We need our own small servo motor for the driven axes on the packaging machines and pick-and-place units our customers build. They keep asking for one in the 55 mm flange size, and buying it in eats the margin. It has to give 0.74 Nm at standstill, 315 W at 4500 rpm and 2.8 Nm in short peaks. Plan on 3,000 a year, at about 140 euros each for parts and labour. We're a small motor builder. I can't add people for hand winding, and new tooling has to pay back within two years, so spend it only where it saves work every day.

It bolts to an aluminium machine plate: 55 mm square flange, 40 mm j6 spigot 2.5 high, four M5 screws on a 63 circle, put in from the motor's side. The shaft end is 9 mm k6, 20 long, with a 3 mm key. Customers hang belt pulleys on it, so allow 150 N sideways at the middle of the shaft end and 50 N along it, either way. Keep it under 130 mm long including the shaft, 110 mm high including the sockets, and 1.5 kg. The hall reaches 40 °C, with dust and splashes, so IP64, and insulation class F.

The drive is fixed: 320 V DC link, 2 A continuous, 7 A peak. It reads a two-pole resolver fed with 7 V at 10 kHz, and a PTC temperature sensor. Power and feedback come on two separate cables with M23 plugs. Some machines take the cables off toward the shaft, others to the side or the back, and I don't want to stock a version for each. No brake on this one.

---

**What the loads ask**

I measure everything back from the mounting face. At 4500 rpm, 315 W is 315 / 471 = 0.67 Nm, so standstill at 0.74 Nm sets the heat and 2.8 Nm sets the strength. The pulley pulls 150 N at 10 mm ahead of the face. With bearing centres at 4 and 71 mm, the front bearing carries 150 × 81 / 67 = 181 N and the rear one 31 N.

The M5 screws come in from behind on a 63 circle, so their centres are 31.5 mm out. I make the body 50 mm square with its corners on a 60 circle. The screw centres then lie just outside the corners, and a scallop of 6 mm radius clears each 8.5 mm head. A full 55 mm body would bury the screws.

**Getting the torque from a 46 mm stator**

A 50 mm body with a 2 mm wall leaves a 46 mm bore. Distributed windings have long, crossing end turns and need far more handling. I put one coil on each of nine teeth, which a needle winder does unattended. Eight poles would use the copper better, but with nine teeth they pull the rotor sideways. With six poles the pattern repeats three times round and the pulls cancel.

The stack is 43.75 mm long with a 25 mm bore. Standstill torque is then a shear of 0.74 / (2π × 0.0125² × 0.04375) = 17 kPa. A 30 mm stack with the same turns would need 46% more current and lose about 60% more in the copper.

Each tooth takes 95 turns of 0.335 mm wire, three coils in series to a phase. I estimate 0.48 Nm/A warm, so 1.55 A gives 0.744 Nm, inside the drive's 2 A. Back EMF at 4500 rpm is about 29 × 4.5 = 130 V, against the 226 V that a 320 V link can supply. Teeth 4 mm wide run at about 1.55 T. The sheets are 0.35 mm electrical steel, stamped, because 122 of them a motor is 366,000 a year and a die earns its keep there.

Insulation costs room. I want 3 mm from winding to earthed metal along every path. Moulded PPS end insulators send skirts 3 mm into the slots, so the nine sheets at each end have wider slots. Aramid paper liners cover the rest, and a folded paper wedge parts the two coils in each slot after winding. The coil heads stop 3.1 mm from the front shield and 3.05 mm from the rear hub.

**Rotor**

Eighteen magnet segments would mean eighteen placings by hand. Three radially oriented rings, 23.8 mm across and 15 long, need three. They are glued to a seat that is one piece with the C45 shaft, between two pressed brass plates that can be drilled for balance. At 4500 rpm the hoop stress in a ring is only 7500 × (0.0119 × 471)² = 0.24 MPa, so the aramid band is there to hold chips if a ring cracks. Glue and band cure together at 130 °C, so up to that temperature the steel never swells past its size at the cure and strains the rings. The rotor is 24.2 mm across, which leaves an air gap of 0.4 mm. It gets its poles as a finished assembly, clocked from the keyway and skewed against cogging.

The shaft end is given, so I check it. At the 8.7 mm undercut, bending is 32 × 1500 / (π × 8.7³) = 23 MPa and peak torsion 22 MPa. The keyway leaves a 7.2 mm core, where torsion is 16 × 2800 / (π × 7.2³) = 38 MPa. With 29 MPa of bending at the keyway's inner end that makes √(29² + 3 × 38²) = 72 MPa, and doubled for the notch 144 MPa, against some 250 MPa of fatigue strength for C45.

In front I use a 6000 bearing with contact seals, bonded into its seat so that the outer ring cannot shift, with a circlip as backup. At the rear a 608 slides in its seat, and a wave washer pushes it forward with 38 × 0.8 = 30 N. With 80 N axial, the front bearing's equivalent load is 0.56 × 181 + 1.8 × 80 = 245 N. Against a rating of about 4.6 kN that is some 24,000 h at full speed.

**Frame**

One die-cast cup for body and rear end would need a large die, and its wall would have to stand a shrink fit. I split the frame in three. The body is sawn from a 6063-T6 extrusion, whose die is cheap, and bored to 46 mm on either side of a narrow stator shoulder, in one chucking. The stator and both shields centre in that one bore. The stack is 46.1 mm; warming the body to 180 °C opens it by 46 × 23e-6 × 160 = 0.17 mm, so the stack drops in.

The front shield and rear housing are die-cast in A380, because both have cored shapes that would be slow to mill 3,000 times a year. The front screws sit 12° off the mounting holes. At the same angle, their counterbores would just touch those holes. The cover is flat 3 mm aluminium, laser-cut, so it needs no die.

**Two sockets on a 50 mm roof**

Fixed sockets would mean a version for each cable direction, so I buy angled M23 receptacles that swivel. Their bases fill the roof side by side, 24.8 mm apart, but the hoods are 26.8 mm wide over their rims and would clash if they stood upright. I slope the roof 4° to each side. At hood height the axes are then 28.4 mm apart.

The resolver sits behind the rear bearing, under the cover. A cross pin in line with the key clocks its rotor, an M5 self-locking nut clamps it, and three cleats hold its stator. The phase leads and earth rise through one opening and a well into the power socket. The thermistor pair takes a second opening on the signal side, and the resolver leads go straight up. Three thermistors, one on each phase, trip at 150 °C. Earth has its own screw on bare metal.

**Assembly and service**

Bond the stack, fit insulators and liners, wind, push in the wedges, varnish, and shrink the body on. Screw on the rear housing with the leads fed through. The rotor goes in from the front with the front shield already on it. Then come the resolver and the sockets. Direct current from U to V locks the rotor, the resolver's stator is turned to its zero, and the cleats are tightened. Cover and key follow. Later, four cover screws give access to the resolver; the winding stays in the body for good.

**Check**

- Standstill 0.74 Nm: to be tested. The estimate of 0.744 Nm has almost no margin. Copper loss is 3 × 1.55² × 6.05 = 44 W cold and over 60 W hot, so the machine plate must carry much of the heat. With the sockets facing forward or sideways, there are 13 mm of length left for a longer stack.
- 315 W at 4500 rpm: voltage is sufficient; temperature to be tested.
- 2.8 Nm peak: estimated at 6.7 A, only 4% inside the drive's 7 A; saturation at that current has to be worked out before release, and the torque tested.
- Shaft loads: met for strength, as worked out above. The brief sets no bearing life, and the 24,000 h leave out the grease, whose life at running temperature has still to be worked out. A rearward push beyond the washer's 30 N takes up the front bearing's internal play, so the shaft shifts slightly at the full 50 N; to be measured.
- Length: met at 117 mm with the sockets facing forward or sideways; missed at 139 mm with one turned to the back, because its mouth then stands 38 mm behind the swivel. Just off straight back, the mouth's rim swings out 1.5 mm further. Before release both swivels must move 11 mm forward, on a roof carried forward over the body and raised within the 12 mm of height left, unless the buyer accepts 140 mm in that position. Left where they are, the lead wells would then open almost 7 mm behind the sockets' bases, so a sealed way for the leads, forward over the body joint, has still to be worked out. The move cuts the room for forward plugs from 43 to 32 mm. It isn't in the model yet, which still has the swivels and the roof in their old places.
- Height: met, under 98 mm at any swivel position.
- Mass: met, estimated at 1.2 kg.
- Flange and shaft end: met as drawn: 55 mm square, holes on 63, spigot 40.00 × 2.5, shaft 9.005 × 20 with a 3 mm key, inside j6 and k6.
- M5 screws from the motor's side: the heads clear. A 4 mm key must lean slightly outward to pass the body's corners, and the upper two screws, in front of the rear housing's square shoulders, need a short one, and some 11 mm shorter still once the roof comes forward; to be tried.
- IP64: to be tested. There are O-rings at both body joints, a gasket under the cover and seals in the sockets, and the front bearing's own seal closes the shaft. The gasket's land is only 1.2 mm between the resolver's room and a screw counterbore, and 0.9 mm from there to the housing's edge.
- Class F: materials chosen for it; winding temperature to be tested.
- Cable directions: met for back and each socket's own side. Forward, the mouths stand only 43 mm behind the mounting face, so the machine plate must end below the plugs or leave room for them. With the other facing forward, power turns 214° and signal 203°. Neither can cross over its neighbour. With both facing the same way, the plugs' nuts must be under 28 mm across to pass each other. Before release the buyer must say whether the plates on machines with forward cables end below the plugs, and whether power and feedback may leave on opposite sides.
- Drive: resolver, PTC and M23 plugs match.
- Cost and tooling payback: not costed. Before release, parts and labour must be priced against the 140 euros, and each die and mould against two years of saved work. The six sleeved coil links, the lead joints and the lacing are handwork, and their hours count too. Machine-wound tooth coils, three magnet rings, the extruded body and the die-free cover serve it.

One more weak spot is the shrink fit. At 130 K above room temperature the aluminium outgrows the steel by 46 × 11e-6 × 130 = 0.066 mm, which leaves 0.034 mm. A bore at the top of H7 takes 0.025 mm of that and leaves 0.009 mm, so every bore and stack must be measured before shrinking, and paired so that the stack is at least 0.075 mm the larger. Cold, 0.1 mm stresses the body to at most 69,000 × 0.1 / 46 = 150 MPa on average, and its 2 mm walls higher, against a yield of some 170 to 210 MPa for 6063-T6. Yield and creep there are still to be worked out, and the pairing needs an upper limit from them.

design.py (build123d, millimetres) builds the pieces and their assembly, and ends with product, the parts list, where each made piece names the folder of its shop programs. Its other words: bodies: what moves as one, the first standing still; joins: how the copies of a body hold; joints: a tree, each at 0 in the pose drawn; holds_by: the pair that keeps a setting, or hand, or load; stops: copies that meet at the end of a range; cables: drawn only; order: each copy with the way it comes from, and how far; show: about six seconds of the product at work; stands: false if it is held, hung or bolted down; mounted: what a wall, door or bench holds; in_place: wound, tied or threaded where it sits; yearly: how many are made in a year; spec: the ratings, loads, sizes and flows of such a product; drives: what moves each axis; tools: tool points with their payload. Part 1 of 2:

FILE: design.py
"""Brushless AC servo motor: 55 mm flange, 50 mm body, 0.74 Nm, 4500 rpm, resolver, two M23 receptacles."""

from math import cos, radians, sin, sqrt, tan

from build123d import *


# Stations (_Y) run back from the mounting face. Angles are seen from the shaft end, anticlockwise from the right.
AXIS_Z = 27.5
LEAD_IN = 0.4
EDGE = 0.3

# Threads: pitch and tap drill, and clearance holes
PITCH = {2.5: 0.45, 3: 0.5, 5: 0.8}
TAP_DRILL = {2.5: 2.05, 3: 2.5}
CLEARANCE = {2.5: 2.9, 3: 3.4}
DRILL_POINT = 140

# Washers (bore, outside, thickness)
CLEAT_WASHER, EARTH_WASHER = (2.7, 4.8, 0.45), (3.2, 5.5, 0.45)  # serrated conical washers, as pressed flat

FLANGE = 55
FLANGE_CORNER_D = 74
FLANGE_T = 5.5
SPIGOT_D = 40
SPIGOT_H = 2.5
MOUNT_PCD = 63
MOUNT_HOLE_D = 5.8
MOUNT_ANGLES = [45 + 90 * k for k in range(4)]
SCREW_ANGLES = [57 + 90 * k for k in range(4)]
FRONT_SCREW_R = 25.5
FRONT_SCREW_L = 10
FRONT_SCREW_Y = 3.2
FRONT_CBORE_D = 6.2
SHIELD_END_Y = 9.2  # 3.1 clear of the coil heads
SHIELD_HUB_D = 30
SHIELD_RECESS_Y = 4
SHIELD_BORE_D = 22.5

# Centring steps of both shields, with their O-rings and dowels
BORE_D = 46
PILOT_D = BORE_D - 0.05  # H7/f7
PILOT_INSIDE_D = 42
ORING_D, ORING_CORD = 44, 1
ORING_GROOVE_D, ORING_GROOVE_W, ORING_LAND = 44.4, 1.4, 0.6
DOWEL_D, DOWEL_L, DOWEL_OUT = 2, 6, 2
DOWEL_R, DOWEL_ANGLE = 25.5, 123
DOWEL_SLIP_D, DOWEL_SLIP_DEPTH = 2.1, 2.6
OUTSIDE_DRAFT, INSIDE_DRAFT, RECESS_DRAFT = 1, 2.5, 4
CAST_FILLET = 1

# Bearings (bore, outside, width) and their clips
FRONT_BEARING = (10, 26, 8)  # 6000-2RS C3
FRONT_SEAT_D = FRONT_BEARING[1] + 0.02
FRONT_RING_D, FRONT_SEAL_D, SEAL_T, SEAL_GRIP, SEAL_SUNK = 14, 22.6, 0.6, 0.1, 0.1
REAR_BEARING = (8, 22, 7)  # 608-2Z C3
REAR_RING_D, REAR_BEARING_Y, BALL_SHARE = 12.2, 67.5, 0.6
BORE_CLIP_T, BORE_CLIP_D, BORE_GROOVE_W = 1.2, 27.2, 1.3  # DIN 472 26 x 1.2
BORE_CLIP_ANGLE, BORE_CLIP_GAP, BORE_CLIP_W, BORE_CLIP_OFFSET = 286, 28, 2.2, 0.6
BORE_EYE_R, BORE_EYE_ANGLE, BORE_EYE_D, BORE_EYE_HOLE_D = 11.2, 22, 4.2, 2
SHAFT_CLIP_T, SHAFT_CLIP_D, SHAFT_GROOVE_W = 0.8, 7.6, 0.9  # DIN 471 8 x 0.8
SHAFT_CLIP_GAP, SHAFT_CLIP_W, SHAFT_CLIP_OFFSET = 1.8, 1.15, 0.35
SHAFT_EYE_R, SHAFT_EYE_ANGLE, SHAFT_EYE_D, SHAFT_EYE_HOLE_D = 5.2, 24, 2.6, 1.2
WAVE_D, WAVE_BORE, WAVE_T, WAVE_GAP, WAVE_SQUEEZE = 21.6, 17.4, 0.25, 1.2, 0.8  # 38 N/mm

# Stator housing
BODY = 50
BODY_CORNER_D = 60
BODY_END_Y = 68
BODY_L = BODY_END_Y - FLANGE_T
GROOVE_Z, GROOVE_W, GROOVE_DEPTH, GROOVE_R = 9.7, 3.6, 0.8, 0.4
RELIEF_D, RELIEF_Y, RELIEF_END_Y = 56.6, 32.6, 36.2
SCALLOP_D, SCALLOP_Y, SCALLOP_END_Y, SCALLOP_RISE = 12, 21, 27.5, 1.9
STOP_D, STOP_L, STOP_RAMP = 44.4, 1.5, 2.4  # the stator's shoulder
NOTCH_D, NOTCH_R, NOTCH_OVER, EAR_D = 4, 20.9, 0.2, 3.8  # the rear insulator's ear enters a notch in that shoulder and clocks the stator

# Stator
TEETH = 9
TOOTH_ANGLES = [10 + 360 / TEETH * k for k in range(TEETH)]
SHEETS, END_SHEETS, SHEET_T = 122, 9, 0.35  # in all, and of these at each end with wider slots
STACK_Y = 16.5
STACK_L = 43.75  # stacked to this length within 0.2; a sheet more or less makes up for the strip's tolerance
SHEET_PITCH = (STACK_L - SHEET_T) / (SHEETS - 1)  # a sheet with its insulating coats and its glue line
STACK_END_Y = STACK_Y + STACK_L
STATOR_D = BORE_D + 0.1  # shrink fit in the H7 bore; it stays tight until the thermistors trip
STATOR_BORE_D = 25
TOOTH_W, TOOTH_TIP, SLOT_FLOOR_R = 4, 13.5, 20.4
SLOT_MOUTH, SLOT_R, LIP_R = 2.2, 0.5, 0.3

# Insulation for 230 V on a 320 V link: every path from the winding to earthed metal is 3 mm or more
#   Slot ends: each insulator's skirts reach 3 into the stack behind the liners, so that bare iron begins 3.3 along the lap
#   Slot mouths: the liners hug the tooth tips and leave 1.7 open for the 1.1 winding needle; afterwards a wedge, pushed in from the rear, laps over their lips and parts the phases
#   Coil heads: 3 clear of both hubs, and the rear insulator's rim reaches into the pilot
LINER_T, LINER_PLAY, LINER_END_PLAY, LINER_BEND_R, LINER_LIP_END = 0.2, 0.05, 0.05, 0.25, 12.6
LINED = LINER_T + LINER_PLAY
SKIRT_T, SKIRT_ROOT_T, SKIRT_L = 0.8, 0.85, 3
SKIRT_ROOM = SKIRT_ROOT_T + LINER_PLAY
WEDGE_OVER, WEDGE_PLAY, WEDGE_TOP = 4, 0.05, 19.9
INSULATOR_D, INSULATOR_T, PAD_R = 43.8, 1.2, 1
RIM_INSIDE_D, RIM_D, RIM_H, RIM_DRAFT = 40.4, 42.1, 6.5, 0.5
POST_W, POST_T, POST_H, POST_R, POST_DRAFT = 7.4, 1, 5.2, 0.4, 1
COIL_HEAD, COIL_R, NEEDLE_LANE = 3, 3, 1.4
COIL_INSIDE, COIL_OUTSIDE = TOOTH_TIP + LINED + LINER_T, 19.75
COIL_FRONT_Y, COIL_END_Y = STACK_Y - INSULATOR_T - COIL_HEAD, STACK_END_Y + INSULATOR_T + COIL_HEAD
THERMISTOR, THERMISTOR_SLEEVE_T, THERMISTOR_SLEEVE_L = (3, 1.6, 4), 0.4, 10
LUG_D, LUG_HOLE_D, LUG_T, LUG_L, LUG_BARREL_D, LUG_BARREL_L, LUG_TURN = 5, 3.2, 0.5, 10, 2, 4, 15
LUG_BARREL_Z = LUG_BARREL_D / 2 + 0.1
SPLICE, SPLICE_R = (1.7, 1.7, 5), 17.2

# Shaft: end 9 k6 x 20 with key DIN 6885 A 3 x 3 x 14 and centre hole DIN 332 D M3
K_FIT, M_FIT, P_FIT = 0.005, 0.009, 0.02  # middles of k5 and k6, of m5, and of the keyway's P9
END_D, END_L = 9, 20
KEY_W, KEY_L, KEY_Y, KEYWAY_DEPTH = 3, 14, -10, 1.8
KEYWAY_W = KEY_W - P_FIT
CENTRE_THREAD_L, CENTRE_SINK_D = 9, 4.4
COLLAR_D = 13
PLATE_BORE_D = 15
PLATE_SEAT_D = PLATE_BORE_D + 0.03  # press fit: 0.9 kN, against the shoulder of the magnets' seat
REAR_SHOULDER_D = 11
UNDERCUT_W, UNDERCUT_DEPTH = 1, 0.15
SHAFT_END_Y, TAIL_CENTRE_D = 93, 2
NUT_THREAD, NUT_AF, NUT_H, NUT_COLLAR_D, NUT_COLLAR_H = 5, 8, 4.7, 7.5, 1.5  # self-locking nut M5
THREAD_RELIEF_D, THREAD_RELIEF_W, THREAD_CHAMFER = 3.8, 1.6, 0.5

# Rotor
# The rings go on unmagnetised, and their adhesive sets in the oven with the band, at 130 C, so that the hot shaft never strains them
# The banded rotor then gets six poles, clocked from the keyway and skewed by 20 degrees against cogging
CORE_D = 18.4  # the magnets' seat, in one piece with the shaft
MAGNET_ROWS, MAGNET_D, MAGNET_L, MAGNET_GAP, GLUE_LINE = 3, 23.8, 15, 0.1, 0.04
CORE_L = MAGNET_ROWS * (MAGNET_L + MAGNET_GAP) + MAGNET_GAP  # the gaps take up the rings' tolerance, so that the end plates bear on steel
CORE_Y = STACK_Y + (STACK_L - CORE_L) / 2
PLATE_D, PLATE_T = MAGNET_D, 3
ROTOR_D, BAND_OVER = 24.2, 2.5

# Rear housing
REAR_END_Y = 93.6
REAR_L = REAR_END_Y - BODY_END_Y
EAVES_Z, ROOF_ANGLE = 29, 4
RIDGE_Z = EAVES_Z + BODY / 2 * tan(radians(ROOF_ANGLE))
REAR_PILOT_L, REAR_PILOT_INSIDE_D = 3, 43
REAR_HUB_D, REAR_RECESS_Y, REAR_BORE_D = 27.6, 73, 16
RESOLVER_Y, CLEAT_Y, ROOM_D, ROOM_FLOOR_Y = 77.5, 80.5, 43, 80
# The rear screws run in holes of their own, beside the lead wells and outside the sealed room; the gasket shuts their counterbores
REAR_SCREW_ANGLES = (33, 147, 213, 327)
REAR_SCREW_R, REAR_SCREW_L, REAR_SCREW_Y, REAR_CBORE_D = 25.2, 25, 87.5, 5  # the long grip keeps the preload
CRESCENT_R, CRESCENT_W, CRESCENT_ARC, CRESCENT_ANGLES = 17.7, 5.2, 24, (55, 125)
WELL_X, WELL_Y, WELL_D, WELL_FLOOR_Z = 11.5, 81, 15.8, 12.5  # lead wells under the receptacles
RIDGE_CORE_D, RIDGE_CORE_Y, RIDGE_CORE_FLOOR_Z = 4.2, 5.8, 24.6  # cored pockets that keep the walls even
CORNER_CORE, CORNER_CORE_R, CORNER_CORE_ANGLES, CORNER_CORE_DEPTH = (7.6, 4.6), 26.2, (228, 312), 15
EARTH_R, EARTH_ANGLE, EARTH_Y, EARTH_PAD_W, EARTH_SCREW_L = 17.5, 350, 70.6, 7, 5

# Resolver, size 15, and its cleats
RESOLVER_D, RESOLVER_L, RESOLVER_CAN_D, RESOLVER_BORE_D = 37, 16, 34.4, 20.6
RESOLVER_ROTOR_D, RESOLVER_ROTOR_Y, RESOLVER_ROTOR_L, RESOLVER_SEAT_D = 20, 78, 13, 6
RESOLVER_HUB_L, RESOLVER_RECESS_D = 7.8, 12.6
INDEX_Y, INDEX_OUT, INDEX_SLOT_W = 81, 1, 2.03  # a cross pin in line with the key clocks the resolver's rotor and carries the nut's torque
RESOLVER_LEAD_ANGLE, RESOLVER_LEAD_Y = 125, 84
CLEAT_R, CLEAT_ANGLES, CLEAT_SCREW_L = 20.8, (90, 200, 340), 6  # between the lead wells, and clear of the rear screws
CLEAT_W, CLEAT_T, CLEAT_TOE, CLEAT_HOLE_D, CLEAT_NOTCH_D = 4.8, 1, 3.4, 2.6, 5

# Cover and gasket
COVER_T, GASKET_T, GASKET_SQUEEZE, GASKET_BORE_D, GASKET_HOLE_D = 3, 0.5, 0.1, 40.8, 3.1
COVER_Y = REAR_END_Y + GASKET_T - GASKET_SQUEEZE
COVER, COVER_CORNER_D = 49.2, 59.2
COVER_SCREW_R, COVER_SCREW_L, COVER_SINK_D = 25, 8, 6.8

# M23 x 1 angled receptacles; heights from the pad, lengths from the swivel toward the mouth
SWIVEL_Y = BODY_END_Y + REAR_L / 2
POWER_SWIVEL, SIGNAL_SWIVEL = -4.5, -5
POWER_RANGE, SIGNAL_RANGE = [-6.8, 207.2], [-196.1, 7.3]  # each turns until it meets the other
BASE, BASE_T, BASE_HOLES, BASE_SCREW_L, BASE_AT = 24.6, 2.2, 19.8, 6, 12.4
NECK_D, COLLAR_H, SEAM = 23.4, 10, 0.1
FLUTE_R, FLUTE_AT = 6, 17.1
SWIVEL_D, SLEEVE_D, SLEEVE_T, WAY_D = 19.6, 17, 0.5, 13.4
SLEEVE_GRIP, SLEEVE_COLLAR_H = 0.15, 2.4
LIP_Z, SLEEVE_END_Z, FLARE, SWIVEL_PLAY = 2.4, 6, 0.45, 0.05
BASE_RING, SWIVEL_RING, SWIVEL_RING_Z, BASE_HOLE_D = (19, 1.2), (18, 1), 8, 2.7
HOOD_Z, HOOD_D, HOOD_TOP, HOOD_FLAT = 26.2, 26, 12.9, 11.2
HOOD_FRONT, HOOD_BACK_R, HOOD_SPLIT, HOOD_WAY_D = 21, 16, 1.2, 15
HOOD_CHAMFER, HOOD_BLEND = 0.4, 1
DUCT_D, DUCT_DEPTH, DUCT_RING, DUCT_RING_AT = 17, 13, (15, 1), 10.8  # the hood's closed duct is pressed into the elbow over an O-ring
HOOD_SCOOP_X, HOOD_SCOOP_Y, HOOD_SCOOP_R, HOOD_SCOOP_BELOW, HOOD_RIM_W, HOOD_RIM_H = 12.5, 9.5, 3.7, 7.5, 1.2, 0.4
HOOD_FACET_ANGLE, HOOD_BANDS, HOOD_BAND_DEPTH = 46, ((25, 4.4), (-8, 2.4), (-43, 4.4)), 0.5  # angle and width of each band
HOOD_SEAM_Z, HOOD_SEAM_TILT, HOOD_SEAM_W = 5.4, 35, 0.25
HOOD_WINDOW_FROM, HOOD_WINDOW_TO, HOOD_SKIRT, HOOD_MARK_AT, HOOD_MARK = 6, 1, 6.5, 14.7, (4.5, 1.2, 0.8)
SHELL_THREAD, SHELL_LEAD_D, SHELL_BORE_D, SHELL_TAIL_D, SHELL_TAIL = 23, 22, 20, 19, 14
SHELL_RING, SHELL_RING_AT, MOUTH = (21.4, 1.5), 23.4, 38
POWER_THREAD, SIGNAL_THREAD = (24.8, 8), (29.8, 7)  # where it begins, and its turns
INSERT_D, INSERT_BACK, INSERT_FACE, LINING_T = 17, 12.2, 28, 0.9
POWER_KEYS, POWER_KEY_W, SIGNAL_KEY_W, KEY_H = (30, 180, 330), 4.4, 2, 0.8  # polarising keys in the mouths
PIN_TIP, EARTH_LEADS_BY = 36.4, 1  # earth makes first and breaks last
PIN_BACK = 18  # the contacts end 5.8 deep in their chambers
EARTH_SPRING_W, EARTH_SPRING_T, EARTH_SPRING_L, EARTH_SPRING_AT, EARTH_SPRING_PRESS = 1.6, 0.3, 4, 21, 0.2  # from the earth pin to the shell
POWER_PINS = [(5.8, 302), (5.8, 0), (5.8, 58), (0, 0)]  # radius and angle: U, V, W, earth
BRAKE_PINS = [(5.8, 116 + k * 128 / 3) for k in range(4)]
SIGNAL_PINS = [(6, 20 + 40 * k) for k in range(9)] + [(2.3, 60 + 120 * k) for k in range(3)]
THICK_PIN_D, FINE_PIN_D = 2, 1

# Labels
LABEL_T, RATING_LABEL, RATING_Z, WARNING_SIDE, WARNING_Y = 0.1, (25, 14.5), 0.7, 23, 16


def polar(r, angle):
    return r * cos(radians(angle)), r * sin(radians(angle))


def slope(angle):
    return tan(radians(angle))


def across(y=0):
    """The plane across the motor at y, seen from the shaft end."""
    return Plane.XZ.offset(-y)


def half_section(points):
    """A closed outline of (radius, length) points, to be revolved about Y."""
    with BuildSketch(mode=Mode.PRIVATE) as outline:
        with BuildLine():
            Polyline(points, close=True)
        make_face()
    return outline.sketch


def upright_section(points):
    """The same, of (radius, height) points, to be revolved about Z."""
    return Plane.XZ * half_section(points)


def cut_square(width, corner_d):
    """A square whose corners lie on a circle."""
    with BuildSketch(mode=Mode.PRIVATE) as outline:
        Rectangle(width, width)
        Circle(corner_d / 2, mode=Mode.INTERSECT)
    return outline.sketch


def tapped_depths(d, engaged):
    """Thread depth and full-diameter drill depth for a screw that goes in so far."""
    thread = round(engaged + 1.5 * PITCH[d] + 0.1, 1)
    return thread, round(thread + 1.5 * PITCH[d] + 0.1, 1)


def blind_hole(d, depth):
    """A drilled hole with its point, going down from the origin."""
    with BuildPart(mode=Mode.PRIVATE) as hole:
        revolve(upright_section([(0, 0), (d / 2, 0), (d / 2, -depth), (0, -depth - d / 2 / slope(DRILL_POINT / 2))]), Axis.Z)
    return hole.part


def tapped_hole(d, engaged):
    thread, drilled = tapped_depths(d, engaged)
    core = TAP_DRILL[d] / 2
    with BuildPart(mode=Mode.PRIVATE) as hole:
        revolve(upright_section([(0, 0), (d / 2, 0), (d / 2, -thread), (core, -thread), (core, -drilled), (0, -drilled - core / slope(DRILL_POINT / 2))]), Axis.Z)
    return hole.part


def facing_front(y, r=0, angle=0):
    """A place on a face that looks toward the shaft end; its z points out of that face."""
    x, z = polar(r, angle)
    return Pos(x, y, z) * Rot(90, 0, 0)


def facing_rear(y, r=0, angle=0):
    x, z = polar(r, angle)
    return Pos(x, y, z) * Rot(-90, 0, 0)


def pad(side, y=SWIVEL_Y):
    """The middle of a receptacle's pad on the roof: side 1 is power, -1 is signal."""
    return Pos(0, y, RIDGE_Z) * Rot(0, side * ROOF_ANGLE, 0) * Pos(side * BASE_AT, 0, 0)


BASE_CORNERS = [(x * BASE_HOLES / 2, y * BASE_HOLES / 2) for x in (-1, 1) for y in (-1, 1)]
FRONT_ENGAGED = FRONT_SCREW_Y + FRONT_SCREW_L - FLANGE_T
REAR_ENGAGED = BODY_END_Y - (REAR_SCREW_Y - REAR_SCREW_L)
COVER_ENGAGED = REAR_END_Y - (COVER_Y + COVER_T - COVER_SCREW_L)
CLEAT_ENGAGED = CLEAT_SCREW_L - CLEAT_WASHER[2] - CLEAT_T
BASE_ENGAGED = BASE_SCREW_L - BASE_T
EARTH_ENGAGED = EARTH_SCREW_L - EARTH_WASHER[2] - LUG_T
DOWEL_DEPTH = DOWEL_L - DOWEL_OUT
DOWEL_HOLE_DEPTH = DOWEL_DEPTH + 0.5


# ---------------------------------------------------------------- housings


def shield_recess():
    """The cored ring between the front shield's hub and its pilot."""
    lean = (SHIELD_END_Y - SHIELD_RECESS_Y) * slope(RECESS_DRAFT)
    hub, rim = SHIELD_HUB_D / 2, PILOT_INSIDE_D / 2
    with BuildPart(mode=Mode.PRIVATE) as recess:
        with BuildSketch() as section:
            Polygon((hub + lean, SHIELD_RECESS_Y), (rim - lean, SHIELD_RECESS_Y), (rim + lean, 2 * SHIELD_END_Y - SHIELD_RECESS_Y), (hub - lean, 2 * SHIELD_END_Y - SHIELD_RECESS_Y), align=None)
            fillet(section.vertices().group_by(Axis.Y)[0], CAST_FILLET)
        revolve(axis=Axis.Y)
    return recess.part


def make_front_shield():
    seat, spigot, pilot, floor = FRONT_SEAT_D / 2, SPIGOT_D / 2, PILOT_D / 2, FRONT_BEARING[2]
    groove = FLANGE_T + ORING_LAND
    with BuildPart() as shield:
        with BuildSketch(across()):
            add(cut_square(FLANGE, FLANGE_CORNER_D))
        extrude(amount=-FLANGE_T)
        chamfer(shield.faces().sort_by(Axis.Y)[0].edges(), EDGE)
        # Spigot
        revolve(half_section([(0, 0), (0, -SPIGOT_H), (spigot - LEAD_IN, -SPIGOT_H), (spigot, LEAD_IN - SPIGOT_H), (spigot, 0)]), Axis.Y)
        # Pilot with its O-ring groove
        revolve(half_section([(0, FLANGE_T), (pilot, FLANGE_T), (pilot, groove), (ORING_GROOVE_D / 2, groove), (ORING_GROOVE_D / 2, groove + ORING_GROOVE_W),
                              (pilot, groove + ORING_GROOVE_W), (pilot, SHIELD_END_Y - LEAD_IN), (pilot - LEAD_IN, SHIELD_END_Y), (0, SHIELD_END_Y)]), Axis.Y)
        add(shield_recess(), mode=Mode.SUBTRACT)
        # Bearing seat with its circlip groove and shoulder
        revolve(half_section([(0, -SPIGOT_H), (seat + EDGE, -SPIGOT_H), (seat, EDGE - SPIGOT_H), (seat, -BORE_GROOVE_W), (BORE_CLIP_D / 2, -BORE_GROOVE_W), (BORE_CLIP_D / 2, 0),
                              (seat, 0), (seat, floor), (SHIELD_BORE_D / 2, floor), (SHIELD_BORE_D / 2, SHIELD_END_Y), (0, SHIELD_END_Y)]), Axis.Y, mode=Mode.SUBTRACT)
        with Locations([facing_front(0, MOUNT_PCD / 2, a) for a in MOUNT_ANGLES]):
            Hole(MOUNT_HOLE_D / 2, FLANGE_T)
        with Locations([facing_front(0, FRONT_SCREW_R, a) for a in SCREW_ANGLES]):
            CounterBoreHole(CLEARANCE[3] / 2, FRONT_CBORE_D / 2, FRONT_SCREW_Y, FLANGE_T)
        chamfer([e for e in shield.edges().filter_by(GeomType.CIRCLE) if abs(e.arc_center.Y) < 0.01 and e.radius < FRONT_CBORE_D], EDGE)
        with Locations(facing_rear(FLANGE_T, DOWEL_R, DOWEL_ANGLE)):
            add(blind_hole(DOWEL_SLIP_D, DOWEL_SLIP_DEPTH), mode=Mode.SUBTRACT)
    return shield.part


def body_section():
    """The outside of the extrusion, with two grooves in each side."""
    with BuildSketch(mode=Mode.PRIVATE) as section:
        add(cut_square(BODY, BODY_CORNER_D))
        with GridLocations(BODY, 2 * GROOVE_Z, 2, 2):
            RectangleRounded(2 * GROOVE_DEPTH, GROOVE_W, GROOVE_R, mode=Mode.SUBTRACT)
    return section.sketch


def scallop():
    """Room for a mounting bolt's head and key, with a long run-out; it runs along y, out on +x."""
    r = SCALLOP_D / 2
    knee = Vector(MOUNT_PCD / 2, SCALLOP_Y - FLANGE_T, 0)
    end = Vector(MOUNT_PCD / 2 + SCALLOP_RISE, SCALLOP_END_Y - FLANGE_T, 0)
    with BuildPart(mode=Mode.PRIVATE) as room:
        with BuildSketch(Plane(origin=knee, x_dir=(0, 0, 1), z_dir=(0, -1, 0))):
            Circle(r)
        extrude(amount=knee.Y + 1)
        with BuildSketch(Plane(origin=knee, x_dir=(0, 0, 1), z_dir=end - knee)):
            Circle(r)
        extrude(amount=(end - knee).length)
        with Locations(knee, end):
            Sphere(r)
    return room.part


def make_stator_housing():
    bore, stop = BORE_D / 2, STACK_END_Y - FLANGE_T
    with BuildPart() as housing:
        with BuildSketch(across()):
            add(body_section())
        extrude(amount=-BODY_L)
        # Turned relief behind the flange
        rise = (BODY_CORNER_D - RELIEF_D) / 2
        revolve(half_section([(RELIEF_D / 2, 0), (RELIEF_D / 2 + 2 * rise, 0), (RELIEF_D / 2 + 2 * rise, 2 * RELIEF_END_Y - RELIEF_Y - FLANGE_T), (RELIEF_D / 2, RELIEF_Y - FLANGE_T)]), Axis.Y, mode=Mode.SUBTRACT)
        with Locations([Rot(0, -a, 0) for a in MOUNT_ANGLES]):
            add(scallop(), mode=Mode.SUBTRACT)
        # Bore for the stator and both pilots
        revolve(half_section([(0, 0), (bore + EDGE, 0), (bore, EDGE), (bore, stop), (STOP_D / 2, stop), (STOP_D / 2, stop + STOP_L), (bore, stop + STOP_L + STOP_RAMP),
                              (bore, BODY_L - EDGE), (bore + EDGE, BODY_L), (0, BODY_L)]), Axis.Y, mode=Mode.SUBTRACT)
        with Locations(facing_rear(stop - NOTCH_OVER, NOTCH_R, TOOTH_ANGLES[0])):
            Cylinder(NOTCH_D / 2, BODY_L, align=(Align.CENTER, Align.CENTER, Align.MIN), mode=Mode.SUBTRACT)
        with Locations([facing_front(0, FRONT_SCREW_R, a) for a in SCREW_ANGLES]):
            add(tapped_hole(3, FRONT_ENGAGED), mode=Mode.SUBTRACT)
        with Locations([facing_rear(BODY_L, REAR_SCREW_R, a) for a in REAR_SCREW_ANGLES]):
            add(tapped_hole(2.5, REAR_ENGAGED), mode=Mode.SUBTRACT)
        with Locations(facing_front(0, DOWEL_R, DOWEL_ANGLE), facing_rear(BODY_L, DOWEL_R, DOWEL_ANGLE)):
            add(blind_hole(DOWEL_D, DOWEL_HOLE_DEPTH), mode=Mode.SUBTRACT)
    return housing.part


def rear_y(y):
    """A station, measured from the rear housing's joint face."""
    return y - BODY_END_Y


def rear_outline(roof_stock=0):
    """The rear housing's joint face: the body's outline below, a low roof above."""
    with BuildSketch(mode=Mode.PRIVATE) as outline:
        add(cut_square(BODY, BODY_CORNER_D))
        Polygon((-BODY / 2, 0), (BODY / 2, 0), (BODY / 2, EAVES_Z + roof_stock), (0, RIDGE_Z + roof_stock), (-BODY / 2, EAVES_Z + roof_stock), align=None)
    return outline.sketch


def rear_recess():
    """The cored ring between the rear hub and the pilot, less the earth pad."""
    floor, mouth, hub_end = rear_y(REAR_RECESS_Y), -REAR_PILOT_L - 1, rear_y(REAR_BEARING_Y)
    hub, rim, lean = REAR_HUB_D / 2, REAR_PILOT_INSIDE_D / 2, slope(RECESS_DRAFT)
    with BuildPart(mode=Mode.PRIVATE) as recess:
        with BuildSketch() as section:
            Polygon((0, hub_end), (0, mouth), (rim + lean, mouth), (rim - (floor + REAR_PILOT_L) * lean, floor), (hub + (floor - hub_end) * lean, floor), (hub, hub_end), align=None)
            fillet(section.vertices().group_by(Axis.Y)[-1], CAST_FILLET)
        revolve(axis=Axis.Y)
        with BuildSketch(across(rear_y(EARTH_Y))):
            with Locations(polar(EARTH_R, EARTH_ANGLE)):
                Rectangle(2 * EARTH_PAD_W, EARTH_PAD_W, rotation=EARTH_ANGLE)
        extrude(amount=REAR_RECESS_Y - EARTH_Y + 1, dir=(0, 1, 0), taper=-RECESS_DRAFT, mode=Mode.SUBTRACT)
    return recess.part


def crescents():
    """Two openings for the leads through the bearing wall."""
    with BuildPart(mode=Mode.PRIVATE) as openings:
        for angle in CRESCENT_ANGLES:
            for y, width in ((REAR_RECESS_Y - CAST_FILLET - 1, CRESCENT_W), (RESOLVER_Y + 0.5, CRESCENT_W - 1)):
                with BuildSketch(across(rear_y(y))):
                    with BuildLine(mode=Mode.PRIVATE) as middle:
                        CenterArc((0, 0), CRESCENT_R, angle - CRESCENT_ARC / 2, CRESCENT_ARC)
                    SlotArc(middle.edge(), width)
            loft(ruled=True)
    return openings.part


def core_pin(d, depth, over=1):
    """A drafted, blind cored hole, d across at the origin and going down from it."""
    lean = slope(INSIDE_DRAFT)
    with BuildPart(mode=Mode.PRIVATE) as pin:
        with Locations((0, 0, -depth)):
            Cone(d / 2 - depth * lean, d / 2 + over * lean, depth + over, align=(Align.CENTER, Align.CENTER, Align.MIN))
        fillet(pin.edges().sort_by(Axis.Z)[0], CAST_FILLET)
    return pin.part


def wells(top=RIDGE_Z + 1):
    """The cored wells through the roof."""
    with BuildPart(mode=Mode.PRIVATE) as cores:
        with Locations([(side * WELL_X, rear_y(WELL_Y), RIDGE_Z) for side in (1, -1)]):
            add(core_pin(WELL_D, RIDGE_Z - WELL_FLOOR_Z, top - RIDGE_Z))
        with Locations([(0, rear_y(SWIVEL_Y) + side * RIDGE_CORE_Y, RIDGE_Z) for side in (1, -1)]):
            add(core_pin(RIDGE_CORE_D, RIDGE_Z - RIDGE_CORE_FLOOR_Z, top - RIDGE_Z))
    return cores.part


def corner_pockets():
    """Cored from the joint face into both lower corners."""
    with BuildPart(mode=Mode.PRIVATE) as pockets:
        with BuildSketch(across(-1)):
            with Locations([Rot(0, 0, a) * Pos(CORNER_CORE_R, 0) for a in CORNER_CORE_ANGLES]):
                SlotOverall(*CORNER_CORE, rotation=90)
        extrude(amount=CORNER_CORE_DEPTH + 1, dir=(0, 1, 0), taper=INSIDE_DRAFT)
        fillet(pockets.edges().group_by(Axis.Y)[-1], CAST_FILLET)
    return pockets.part


def make_rear_housing():
    pilot, seat = PILOT_D / 2, REAR_BEARING[1] / 2
    hub_end, floor = rear_y(REAR_BEARING_Y), rear_y(REAR_BEARING_Y) + REAR_BEARING[2] + WAVE_GAP
    groove, room_floor = -ORING_LAND, rear_y(ROOM_FLOOR_Y)
    with BuildPart() as housing:
        with BuildSketch(across()):
            add(rear_outline(roof_stock=1))
        extrude(amount=REAR_L, dir=(0, 1, 0), taper=OUTSIDE_DRAFT)
        # Milled pads of the roof
        for side in (1, -1):
            split(bisect_by=Plane(pad(side, 0)), keep=Keep.BOTTOM)
        # Pilot with its O-ring groove
        revolve(half_section([(0, 0), (0, -REAR_PILOT_L), (pilot - LEAD_IN, -REAR_PILOT_L), (pilot, LEAD_IN - REAR_PILOT_L), (pilot, groove - ORING_GROOVE_W),
                              (ORING_GROOVE_D / 2, groove - ORING_GROOVE_W), (ORING_GROOVE_D / 2, groove), (pilot, groove), (pilot, 0)]), Axis.Y)
        for core in (rear_recess(), crescents(), wells(), corner_pockets()):
            add(core, mode=Mode.SUBTRACT)
        # Seats of the bearing and the resolver, and the room round it
        revolve(half_section([(0, hub_end), (seat + LEAD_IN, hub_end), (seat, hub_end + LEAD_IN), (seat, floor), (REAR_BORE_D / 2, floor), (REAR_BORE_D / 2, rear_y(RESOLVER_Y)),
                              (RESOLVER_D / 2, rear_y(RESOLVER_Y)), (RESOLVER_D / 2, room_floor - EDGE), (RESOLVER_D / 2 + EDGE, room_floor),
                              (ROOM_D / 2, room_floor), (ROOM_D / 2, REAR_L), (0, REAR_L)]), Axis.Y, mode=Mode.SUBTRACT)
        with Locations([facing_rear(REAR_L, REAR_SCREW_R, a) for a in REAR_SCREW_ANGLES]):
            CounterBoreHole(CLEARANCE[2.5] / 2, REAR_CBORE_D / 2, REAR_END_Y - REAR_SCREW_Y, REAR_L)
        # Each cleat bridges from a ledge in the room's wall to the resolver's flange, clear of the floor
        with Locations([facing_rear(rear_y(CLEAT_Y), CLEAT_R, a) for a in CLEAT_ANGLES]):
            Cylinder(CLEAT_NOTCH_D / 2, REAR_L, align=(Align.CENTER, Align.CENTER, Align.MIN), mode=Mode.SUBTRACT)
            add(tapped_hole(2.5, CLEAT_ENGAGED), mode=Mode.SUBTRACT)
        with Locations([facing_rear(REAR_L, COVER_SCREW_R, a) for a in MOUNT_ANGLES]):
            add(tapped_hole(3, COVER_ENGAGED), mode=Mode.SUBTRACT)
        with Locations([pad(side, rear_y(SWIVEL_Y)) * Pos(*corner) for side in (1, -1) for corner in BASE_CORNERS]):
            add(tapped_hole(2.5, BASE_ENGAGED), mode=Mode.SUBTRACT)
        with Locations(facing_front(rear_y(EARTH_Y), EARTH_R, EARTH_ANGLE)):
            add(tapped_hole(3, EARTH_ENGAGED), mode=Mode.SUBTRACT)
        with Locations(facing_front(0, DOWEL_R, DOWEL_ANGLE)):
            add(blind_hole(DOWEL_SLIP_D, DOWEL_SLIP_DEPTH), mode=Mode.SUBTRACT)
    return housing.part


def make_cover():
    with BuildPart() as cover:
        with BuildSketch():
            add(cut_square(COVER, COVER_CORNER_D))
        extrude(amount=COVER_T)
        with Locations([(*polar(COVER_SCREW_R, a), COVER_T) for a in MOUNT_ANGLES]):
            CounterSinkHole(CLEARANCE[3] / 2, COVER_SINK_D / 2, counter_sink_angle=90)
    return cover.part


def make_cover_gasket():
    with BuildPart() as gasket:
        with BuildSketch():
            add(cut_square(COVER, COVER_CORNER_D))
            Circle(GASKET_BORE_D / 2, mode=Mode.SUBTRACT)
            with Locations([polar(COVER_SCREW_R, a) for a in MOUNT_ANGLES]):
                Circle(GASKET_HOLE_D / 2, mode=Mode.SUBTRACT)
        extrude(amount=GASKET_T)
    return gasket.part


def make_resolver_cleat():
    with BuildPart() as cleat:
        with BuildSketch() as outline:
            Circle(CLEAT_W / 2)
            Rectangle(CLEAT_TOE, CLEAT_W, align=(Align.MAX, Align.CENTER))
            fillet(outline.vertices().group_by(Axis.X)[0], CLEAT_T / 2)
            Circle(CLEAT_HOLE_D / 2, mode=Mode.SUBTRACT)
        extrude(amount=CLEAT_T)
    return cleat.part


# ---------------------------------------------------------------- stator

HALF_PITCH = 180 / TEETH


def beside_slot(along, off):
    """A point given along and off the middle of a tooth, as seen from the next slot, which lies on +x."""
    c, s = cos(radians(HALF_PITCH)), sin(radians(HALF_PITCH))
    return along * c + off * s, off * c - along * s


def tip_corner(tip, half_gap):
    """Where a line across the tooth at tip meets a line that runs half_gap beside the slot's middle."""
    return beside_slot(tip, tip * slope(HALF_PITCH) - half_gap / cos(radians(HALF_PITCH)))


def mirrored(side):
    """One side of a slot's outline, and then the other."""
    return side + [(x, -y) for x, y in side[::-1] if y]


def slot_corners(inset, start):
    """A slot's outline, inset from the iron, from one side of its mouth at start round to the other."""
    tip, flank, floor, mouth = TOOTH_TIP + inset, TOOTH_W / 2 + inset, SLOT_FLOOR_R - inset, SLOT_MOUTH / 2 - inset
    return mirrored([(start, -mouth), tip_corner(tip, mouth), beside_slot(tip, flank), beside_slot(sqrt(floor**2 - flank**2), flank), (floor, 0)])


def slot_outline(inset=0):
    inside, mouth = STATOR_BORE_D / 2 - 1, SLOT_MOUTH / 2 - inset
    with BuildSketch(mode=Mode.PRIVATE) as slot:
        Polygon(*slot_corners(inset, inside), align=None)
        fillet([v for v in slot.vertices() if v.X > inside + 1 and abs(abs(v.Y) - mouth) < 0.01], LIP_R + inset)
        fillet([v for v in slot.vertices() if abs(v.Y) > SLOT_MOUTH or v.X > SLOT_FLOOR_R - 1], SLOT_R - inset)
    return slot.sketch


def end_slot_outline(room=SKIRT_ROOM):
    """The slot at the stack's ends: wider all round, and between teeth without tips."""
    inside = STATOR_BORE_D / 2 - 1
    with BuildSketch(mode=Mode.PRIVATE) as slot:
        Polygon(*mirrored([beside_slot(inside, TOOTH_W / 2), *slot_corners(0, inside)[3:5]]), align=None)
        fillet([v for v in slot.vertices() if v.X > TOOTH_TIP], SLOT_R)
        offset(amount=room)
    return slot.sketch


def toothed_ring(outside_d, slot):
    with BuildSketch(mode=Mode.PRIVATE) as ring:
        Circle(outside_d / 2)
        Circle(STATOR_BORE_D / 2, mode=Mode.SUBTRACT)
        with PolarLocations(0, TEETH, HALF_PITCH):
            add(slot, mode=Mode.SUBTRACT)
    return ring.sketch


def make_lamination():
    with BuildPart() as sheet:
        extrude(toothed_ring(STATOR_D, slot_outline()), SHEET_T, dir=(0, 0, 1))
    return sheet.part


def make_end_lamination():
    """Its wider slots take the insulator's skirts, which then lie flush with the other sheets."""
    with BuildPart() as sheet:
        extrude(toothed_ring(STATOR_D, end_slot_outline()), SHEET_T, dir=(0, 0, 1))
    return sheet.part


def skirt():
    """The wall that goes down into one slot; it tapers to find its way in."""
    with BuildPart(mode=Mode.PRIVATE) as wall:
        for z, t in ((0, SKIRT_ROOT_T), (-SKIRT_L, SKIRT_T)):
            with BuildSketch(Plane.XY.offset(z)):
                add(end_slot_outline(t))
        loft(ruled=True)
        extrude(slot_outline(), SKIRT_L, dir=(0, 0, -1), mode=Mode.SUBTRACT)
        Cylinder(STATOR_BORE_D / 2 + LINER_PLAY, 3 * SKIRT_L, mode=Mode.SUBTRACT)
    return wall.part


def pad_corners():
    """What rounds the two edges of a tooth's pad, over which the wire bends."""
    start = TOOTH_TIP + LINED
    with BuildPart(mode=Mode.PRIVATE) as corners:
        with BuildSketch(Plane.YZ.offset(start)):
            with Locations((0, INSULATOR_T)):
                Rectangle(TOOTH_W + 2 * LINED + 2 * SLOT_R, 2 * PAD_R)
            with Locations((0, INSULATOR_T - 2 * PAD_R)):
                RectangleRounded(TOOTH_W + 2 * LINED, 4 * PAD_R, PAD_R, mode=Mode.SUBTRACT)
        extrude(amount=COIL_OUTSIDE + LINER_PLAY - start)
    return corners.part


def make_end_insulator():
    """Its plate overhangs the slots by a liner's thickness: that ledge traps the liners, and the wire runs off it flush."""
    lean = (RIM_H - INSULATOR_T) * slope(RIM_DRAFT)
    with BuildPart() as insulator:
        with BuildSketch():
            add(toothed_ring(INSULATOR_D, slot_outline(LINED)))
            with Locations((NOTCH_R, 0)):
                Circle(EAR_D / 2)
        extrude(amount=INSULATOR_T)
        with PolarLocations(0, TEETH):
            add(pad_corners(), mode=Mode.SUBTRACT)
        with PolarLocations(0, TEETH, HALF_PITCH):
            add(skirt())
        # Rim and posts keep the coil heads in, and screen them from the housing and the rotor
        revolve(upright_section([(RIM_INSIDE_D / 2, INSULATOR_T), (RIM_D / 2, INSULATOR_T), (RIM_D / 2 - lean, RIM_H), (RIM_INSIDE_D / 2 + lean, RIM_H)]), Axis.Z)
        with BuildSketch(Plane.XY.offset(INSULATOR_T)):
            with PolarLocations(TOOTH_TIP + LINED - POST_T / 2, TEETH):
                RectangleRounded(POST_T, POST_W, POST_R)
        extrude(amount=POST_H - INSULATOR_T, taper=POST_DRAFT)
    return insulator.part


def liner_path():
    """The middle of a folded liner, from lip to lip; the lips turn down into the mouth and leave it open."""
    return slot_corners(LINED - LINER_T / 2, LINER_LIP_END)


def wedge_path():
    """The middle of a folded wedge: a hat that stands in the needle's lane, with its brims on the liner's lips."""
    brim, web = TOOTH_TIP + LINED + LINER_T / 2, (NEEDLE_LANE - LINER_T) / 2 - WEDGE_PLAY
    return mirrored([beside_slot(brim, TOOTH_W / 2 + LINED + LINER_BEND_R), tip_corner(brim, web), (WEDGE_TOP, -web)])


def folded_section(path):
    with BuildSketch(mode=Mode.PRIVATE) as section:
        with BuildLine():
            FilletPolyline(path, radius=LINER_BEND_R + LINER_T / 2)
        trace(line_width=LINER_T)
    return section.sketch


LINER_L, WEDGE_L = STACK_L - 2 * LINER_END_PLAY, STACK_L + 2 * WEDGE_OVER


def make_slot_liner():
    with BuildPart() as liner:
        extrude(folded_section(liner_path()), LINER_L, dir=(0, 0, 1))
    return liner.part


def make_slot_wedge():
    with BuildPart() as wedge:
        extrude(folded_section(wedge_path()), WEDGE_L, dir=(0, 0, 1))
    return wedge.part


def make_coil():
    """95 turns of 0.335 mm wire (0.38 over the enamel) round one tooth, which lies on +x, fill 63% of it; drawn as one body."""
    window = STACK_L + 2 * INSULATOR_T
    with BuildPart() as coil:
        for along in (COIL_INSIDE, COIL_OUTSIDE):
            with BuildSketch(Plane.YZ.offset(along)):
                RectangleRounded(window + 2 * COIL_HEAD, 2 * along * slope(HALF_PITCH) - NEEDLE_LANE / cos(radians(HALF_PITCH)), COIL_R)
        loft(ruled=True)
        with BuildSketch(Plane.YZ):
            RectangleRounded(window, TOOTH_W + 2 * LINED, PAD_R)
        extrude(amount=STATOR_D, mode=Mode.SUBTRACT)
        # Its back follows the floors of both slots
        corner, middle = slot_corners(LINED, 0)[3:5]
        for side in (1, -1):
            a, b = (Vector(x, 0, side * y).rotate(Axis.Y, -side * HALF_PITCH) for x, y in (corner, middle))
            split(bisect_by=Plane(origin=a, z_dir=(b - a).cross(Vector(0, -side, 0))), keep=Keep.BOTTOM)
    return coil.part


def make_bead(sizes):
    """An insulated part that lies on a coil head: a thermistor, or the star point's splice."""
    with BuildPart() as bead:
        with BuildSketch():
            RectangleRounded(*sizes[:2], 0.5, align=(Align.CENTER, Align.MIN))
        extrude(amount=sizes[2] / 2, both=True)
    return bead.part


def make_thermistor():
    return make_bead(THERMISTOR)


def make_thermistor_sleeve():
    """A second insulation between winding and sensor, 3 longer than the bead at each end."""
    w, h, _ = THERMISTOR
    with BuildPart() as sleeve:
        with BuildSketch():
            with Locations((0, h / 2 + THERMISTOR_SLEEVE_T)):
                RectangleRounded(w + 2 * THERMISTOR_SLEEVE_T, h + 2 * THERMISTOR_SLEEVE_T, 0.5 + THERMISTOR_SLEEVE_T)
                RectangleRounded(w, h, 0.5, mode=Mode.SUBTRACT)
        extrude(amount=THERMISTOR_SLEEVE_L / 2, both=True)
    return sleeve.part


def make_star_splice():
    return make_bead(SPLICE)


def make_earth_lug():
    """Crimp ring terminal DIN 46234 3-0.5; its barrel lies on +y."""
    with BuildPart() as lug:
        with BuildSketch():
            Circle(LUG_D / 2)
            Rectangle(LUG_BARREL_D + EDGE, LUG_L - 1, align=(Align.CENTER, Align.MIN))
            Circle(LUG_HOLE_D / 2, mode=Mode.SUBTRACT)
        extrude(amount=LUG_T)
        with BuildSketch(across(LUG_L - LUG_BARREL_L)):
            with Locations((0, LUG_BARREL_Z)):
                Circle(LUG_BARREL_D / 2)
        extrude(amount=-LUG_BARREL_L)
    return lug.part


# ---------------------------------------------------------------- rotor

CORE_END_Y = CORE_Y + CORE_L
FRONT_SEAT_Y, REAR_SEAT_END_Y = CORE_Y - PLATE_T - EDGE, CORE_END_Y + PLATE_T + EDGE
SHAFT_CLIP_Y = REAR_BEARING_Y + REAR_BEARING[2]
NUT_Y = RESOLVER_ROTOR_Y + RESOLVER_HUB_L
THREAD_RELIEF_Y = NUT_Y - THREAD_RELIEF_W + 0.3

# The shaft's steps: diameter, from
SHAFT_STEPS = [(END_D + K_FIT, -END_L, 0), (FRONT_BEARING[0] + M_FIT, 0, FRONT_BEARING[2]), (COLLAR_D, FRONT_BEARING[2], FRONT_SEAT_Y),
               (PLATE_SEAT_D, FRONT_SEAT_Y, CORE_Y), (CORE_D, CORE_Y, CORE_END_Y), (PLATE_SEAT_D, CORE_END_Y, REAR_SEAT_END_Y),
               (REAR_SHOULDER_D, REAR_SEAT_END_Y, REAR_BEARING_Y), (REAR_BEARING[0] + K_FIT, REAR_BEARING_Y, RESOLVER_ROTOR_Y),
               (RESOLVER_SEAT_D - 0.02, RESOLVER_ROTOR_Y, THREAD_RELIEF_Y), (NUT_THREAD, THREAD_RELIEF_Y, SHAFT_END_Y)]
# Its grooves: diameter, from, width. Undercuts for the grinding wheel, the circlip's groove and the thread's relief.
SHAFT_GROOVES = [(END_D - 2 * UNDERCUT_DEPTH, -UNDERCUT_W, UNDERCUT_W), (FRONT_BEARING[0] - 2 * UNDERCUT_DEPTH, FRONT_BEARING[2] - UNDERCUT_W, UNDERCUT_W),
                 *[(PLATE_BORE_D - 2 * UNDERCUT_DEPTH, y, UNDERCUT_W) for y in (CORE_Y - UNDERCUT_W, CORE_END_Y)], (REAR_BEARING[0] - 2 * UNDERCUT_DEPTH, REAR_BEARING_Y, UNDERCUT_W),
                 (SHAFT_CLIP_D, SHAFT_CLIP_Y, SHAFT_GROOVE_W), (RESOLVER_SEAT_D - 2 * UNDERCUT_DEPTH, RESOLVER_ROTOR_Y, UNDERCUT_W), (THREAD_RELIEF_D, THREAD_RELIEF_Y, THREAD_RELIEF_W)]


def shaft_outline():
    """Radius and station of each corner; every step is chamfered on the side that a part slides on from."""
    points = []
    for d, start, end in SHAFT_STEPS:
        r, c = d / 2, THREAD_CHAMFER if d == NUT_THREAD else EDGE
        if d == COLLAR_D:
            points += [(r, start), (r, end)]
        elif d == CORE_D:
            points += [(r - c, start), (r, start + c), (r, end - c), (r - c, end)]
        elif start < CORE_Y:
            points += [(r - c, start), (r, start + c), (r, end)]
        else:
            points += [(r, start), (r, end - c), (r - c, end)]
    return points


def make_shaft():
    with BuildPart() as shaft:
        revolve(half_section([(0, -END_L), *shaft_outline(), (0, SHAFT_END_Y)]), Axis.Y)
        for d, start, width in SHAFT_GROOVES:
            revolve(half_section([(d / 2, start), (CORE_D, start), (CORE_D, start + width), (d / 2, start + width)]), Axis.Y, mode=Mode.SUBTRACT)
        with BuildSketch(Plane.XY.offset(END_D / 2 - KEYWAY_DEPTH)):
            with Locations((0, KEY_Y)):
                SlotOverall(KEY_L, KEYWAY_W, rotation=90)
        extrude(amount=KEY_W, mode=Mode.SUBTRACT)
        with Locations((0, INDEX_Y, 0)):
            Cylinder(DOWEL_D / 2, CORE_D, mode=Mode.SUBTRACT)
        with Locations(facing_front(-END_L)):
            add(tapped_hole(3, CENTRE_THREAD_L - 1), mode=Mode.SUBTRACT)
        # 60 degree centres
        for d, y, way in ((CENTRE_SINK_D, -END_L, 1), (TAIL_CENTRE_D, SHAFT_END_Y, -1)):
            revolve(half_section([(0, y), (d / 2, y), (0, y + way * d / 2 / slope(30))]), Axis.Y, mode=Mode.SUBTRACT)
    return shaft.part


def make_key():
    with BuildPart() as key:
        with BuildSketch():
            SlotOverall(KEY_L, KEY_W, rotation=90)
        extrude(amount=KEY_W)
        chamfer(key.edges().group_by(Axis.Z)[-1] + key.edges().group_by(Axis.Z)[0], 0.2)
    return key.part


def make_end_plate():
    """It guards the magnets' ends and is drilled to balance the rotor."""
    bore = PLATE_BORE_D / 2
    with BuildPart() as plate:
        revolve(upright_section([(bore + EDGE, 0), (PLATE_D / 2, 0), (PLATE_D / 2, PLATE_T), (bore + EDGE, PLATE_T), (bore, PLATE_T - EDGE), (bore, EDGE)]), Axis.Z)
    return plate.part


def make_magnet():
    with BuildPart() as magnet:
        add(make_ring(CORE_D + 2 * GLUE_LINE, MAGNET_D, MAGNET_L))
        chamfer(magnet.edges().filter_by(GeomType.CIRCLE), EDGE)
    return magnet.part


def make_ring(bore, outside, width):
    with BuildPart() as ring:
        with BuildSketch():
            Circle(outside / 2)
            Circle(bore / 2, mode=Mode.SUBTRACT)
        extrude(amount=width)
    return ring.part


def make_rotor_band():
    return make_ring(PLATE_D + GLUE_LINE, ROTOR_D, CORE_L + 2 * BAND_OVER)


# ---------------------------------------------------------------- bearings, clips, resolver


def ball_track(bearing, play=0):
    """The ring that the balls fill as they run round."""
    bore, outside, width = bearing
    with BuildPart(mode=Mode.PRIVATE) as track:
        with Locations((0, 0, width / 2)):
            Torus((bore + outside) / 4, BALL_SHARE * (outside - bore) / 4 + play)
    return track.part


def make_inner_ring(bearing, ring_d):
    bore, _, width = bearing
    with BuildPart() as ring:
        add(make_ring(bore, ring_d, width))
        chamfer(ring.edges().filter_by(GeomType.CIRCLE).group_by(SortBy.RADIUS)[0], EDGE)
        add(ball_track(bearing, play=0.02), mode=Mode.SUBTRACT)
    return ring.part


def make_outer_ring(bearing, ring_d, seal_d=None):
    """The outer ring with its balls and cage as one body, simplified; it has recesses if the seals are drawn."""
    _, outside, width = bearing
    with BuildPart() as ring:
        add(make_ring(ring_d + 0.2, outside, width))
        chamfer(ring.edges().filter_by(GeomType.CIRCLE).group_by(SortBy.RADIUS)[-1], EDGE)
        add(ball_track(bearing))
        if seal_d:
            with Locations((0, 0, 0), (0, 0, width)):
                Cylinder(seal_d / 2, 2 * (SEAL_T + SEAL_SUNK), mode=Mode.SUBTRACT)
    return ring.part

def make_bearing_seal():
    with BuildPart() as seal:
        lip, rim = FRONT_RING_D / 2 - SEAL_GRIP, FRONT_SEAL_D / 2 + SEAL_GRIP
        revolve(upright_section([(lip, 0), (rim, 0), (rim, SEAL_T), (lip + 0.9, SEAL_T), (lip + 0.7, SEAL_T / 2), (lip, SEAL_T / 2)]), Axis.Z)
    return seal.part


def make_bore_circlip():
    """DIN 472 26 x 1.2 as it sits in its groove; the gap lies on +x."""
    with BuildPart() as clip:
        with BuildSketch():
            Circle(BORE_CLIP_D / 2)
            with Locations((BORE_CLIP_OFFSET, 0)):
                Circle(BORE_CLIP_D / 2 - BORE_CLIP_W, mode=Mode.SUBTRACT)
            Polygon((0, 0), polar(BORE_CLIP_D, -BORE_CLIP_GAP / 2), polar(BORE_CLIP_D, BORE_CLIP_GAP / 2), align=None, mode=Mode.SUBTRACT)
            with Locations(polar(BORE_EYE_R, -BORE_EYE_ANGLE), polar(BORE_EYE_R, BORE_EYE_ANGLE)):
                Circle(BORE_EYE_D / 2)
                Circle(BORE_EYE_HOLE_D / 2, mode=Mode.SUBTRACT)
        extrude(amount=BORE_CLIP_T)
    return clip.part


def make_shaft_circlip():
    """DIN 471 8 x 0.8 as it sits in its groove."""
    with BuildPart() as clip:
        with BuildSketch():
            with Locations((-SHAFT_CLIP_OFFSET, 0)):
                Circle(SHAFT_CLIP_D / 2 + SHAFT_CLIP_W)
            with Locations(polar(SHAFT_EYE_R, -SHAFT_EYE_ANGLE), polar(SHAFT_EYE_R, SHAFT_EYE_ANGLE)):
                Circle(SHAFT_EYE_D / 2)
                Circle(SHAFT_EYE_HOLE_D / 2, mode=Mode.SUBTRACT)
            Circle(SHAFT_CLIP_D / 2, mode=Mode.SUBTRACT)
            Rectangle(SHAFT_CLIP_D, SHAFT_CLIP_GAP, align=(Align.MIN, Align.CENTER), mode=Mode.SUBTRACT)
        extrude(amount=SHAFT_CLIP_T)
    return clip.part


def make_wave_washer():
    """Three waves, drawn at their free height."""
    swing = (WAVE_GAP + WAVE_SQUEEZE - WAVE_T) / 2
    with BuildPart() as washer:
        for start in range(0, 360, 60):
            rims = [Edge.make_spline([Vector(*polar(d / 2, a), swing * (1 + cos(radians(3 * a)))) for a in range(start, start + 61, 15)],
                                     [Vector(*polar(1, a + 90), 0) for a in (start, start + 60)]) for d in (WAVE_BORE, WAVE_D)]
            extrude(Face.make_surface_from_curves(*rims), WAVE_T, dir=(0, 0, 1))
    return washer.part


def make_resolver_stator():
    """A can with a clamping flange; the leads leave through a grommet on +x."""
    rim, can, bore, flange = RESOLVER_D / 2 - 0.015, RESOLVER_CAN_D / 2, RESOLVER_BORE_D / 2, CLEAT_Y - RESOLVER_Y
    with BuildPart() as stator:
        revolve(half_section([(can - 1, 0), (rim - EDGE, 0), (rim, EDGE), (rim, flange), (can, flange), (can, RESOLVER_L), (can - 1, RESOLVER_L), (can - 1, RESOLVER_L - 1),
                              (bore + 1, RESOLVER_L - 1), (bore, RESOLVER_L - 2), (bore, 2), (bore + 1, 1), (can - 1, 1)]), Axis.Y)
        with Locations((can, RESOLVER_LEAD_Y - RESOLVER_Y, 0)):
            Box(1.2, 4, 4)
    return stator.part


def make_resolver_rotor():
    """A hub with the transformer's winding and the pole winding, a recess for the nut and its socket, and an index slot."""
    bore, hub, r, length, recess = RESOLVER_SEAT_D / 2, RESOLVER_SEAT_D / 2 + 2, RESOLVER_ROTOR_D / 2, RESOLVER_ROTOR_L, RESOLVER_RECESS_D / 2
    with BuildPart() as rotor:
        revolve(half_section([(bore + 0.2, 0), (hub, 0), (hub, 0.8), (r, 0.8), (r, 4.5), (r - 2, 4.5), (r - 2, 6), (r, 6), (r, length), (recess, length),
                              (recess, RESOLVER_HUB_L), (bore, RESOLVER_HUB_L), (bore, 0.2)]), Axis.Y)
        Box(INDEX_SLOT_W, INDEX_Y - RESOLVER_ROTOR_Y + DOWEL_D, bore + INDEX_OUT + 0.2, align=(Align.CENTER, Align.MIN, Align.MIN), mode=Mode.SUBTRACT)
    return rotor.part


# ---------------------------------------------------------------- M23 receptacles: z is the swivel, the mouth looks along -y


def cut_flutes(start, height):
    """Four flutes that let the base's screws past."""
    with BuildPart(mode=Mode.PRIVATE) as flutes:
        with BuildSketch(Plane.XY.offset(start)):
            with PolarLocations(FLUTE_AT, 4, 45):
                Circle(FLUTE_R)
        extrude(amount=height)
    return flutes.part


def make_receptacle_base():
    bore, lip, ring = SWIVEL_D / 2 + SWIVEL_PLAY, SLEEVE_D / 2 + SWIVEL_PLAY, BASE_RING[0] / 2
    with BuildPart() as base:
        Cylinder(NECK_D / 2, COLLAR_H, align=(Align.CENTER, Align.CENTER, Align.MIN))
        chamfer(base.edges().sort_by(Axis.Z)[-1], EDGE)
        add(cut_flutes(0, COLLAR_H), mode=Mode.SUBTRACT)
        with BuildSketch():
            RectangleRounded(BASE, BASE, (BASE - BASE_HOLES) / 2)
            with Locations(BASE_CORNERS):
                Circle(BASE_HOLE_D / 2, mode=Mode.SUBTRACT)
        extrude(amount=BASE_T)
        # Swivel bore and the groove of the sealing ring
        revolve(upright_section([(0, 0), (lip + 0.5, 0), (lip + 0.5, 0.7), (lip, 1.2), (lip, LIP_Z), (bore, LIP_Z), (bore, COLLAR_H), (0, COLLAR_H)]), Axis.Z, mode=Mode.SUBTRACT)
        add(make_ring(2 * ring - 0.1, 2 * ring + 3.2, 0.8 * BASE_RING[1]), mode=Mode.SUBTRACT)
    return base.part


def make_friction_sleeve():
    """An elastic sleeve whose collar is squeezed between base and elbow."""
    grip, rim, collar = SLEEVE_D / 2 - SLEEVE_GRIP, SWIVEL_D / 2 + SWIVEL_PLAY, LIP_Z + SLEEVE_COLLAR_H
    with BuildPart() as sleeve:
        revolve(upright_section([(grip, LIP_Z), (rim, LIP_Z), (rim, collar), (grip + SLEEVE_T, collar), (grip + SLEEVE_T, SLEEVE_END_Z), (grip, SLEEVE_END_Z)]), Axis.Z)
    return sleeve.part
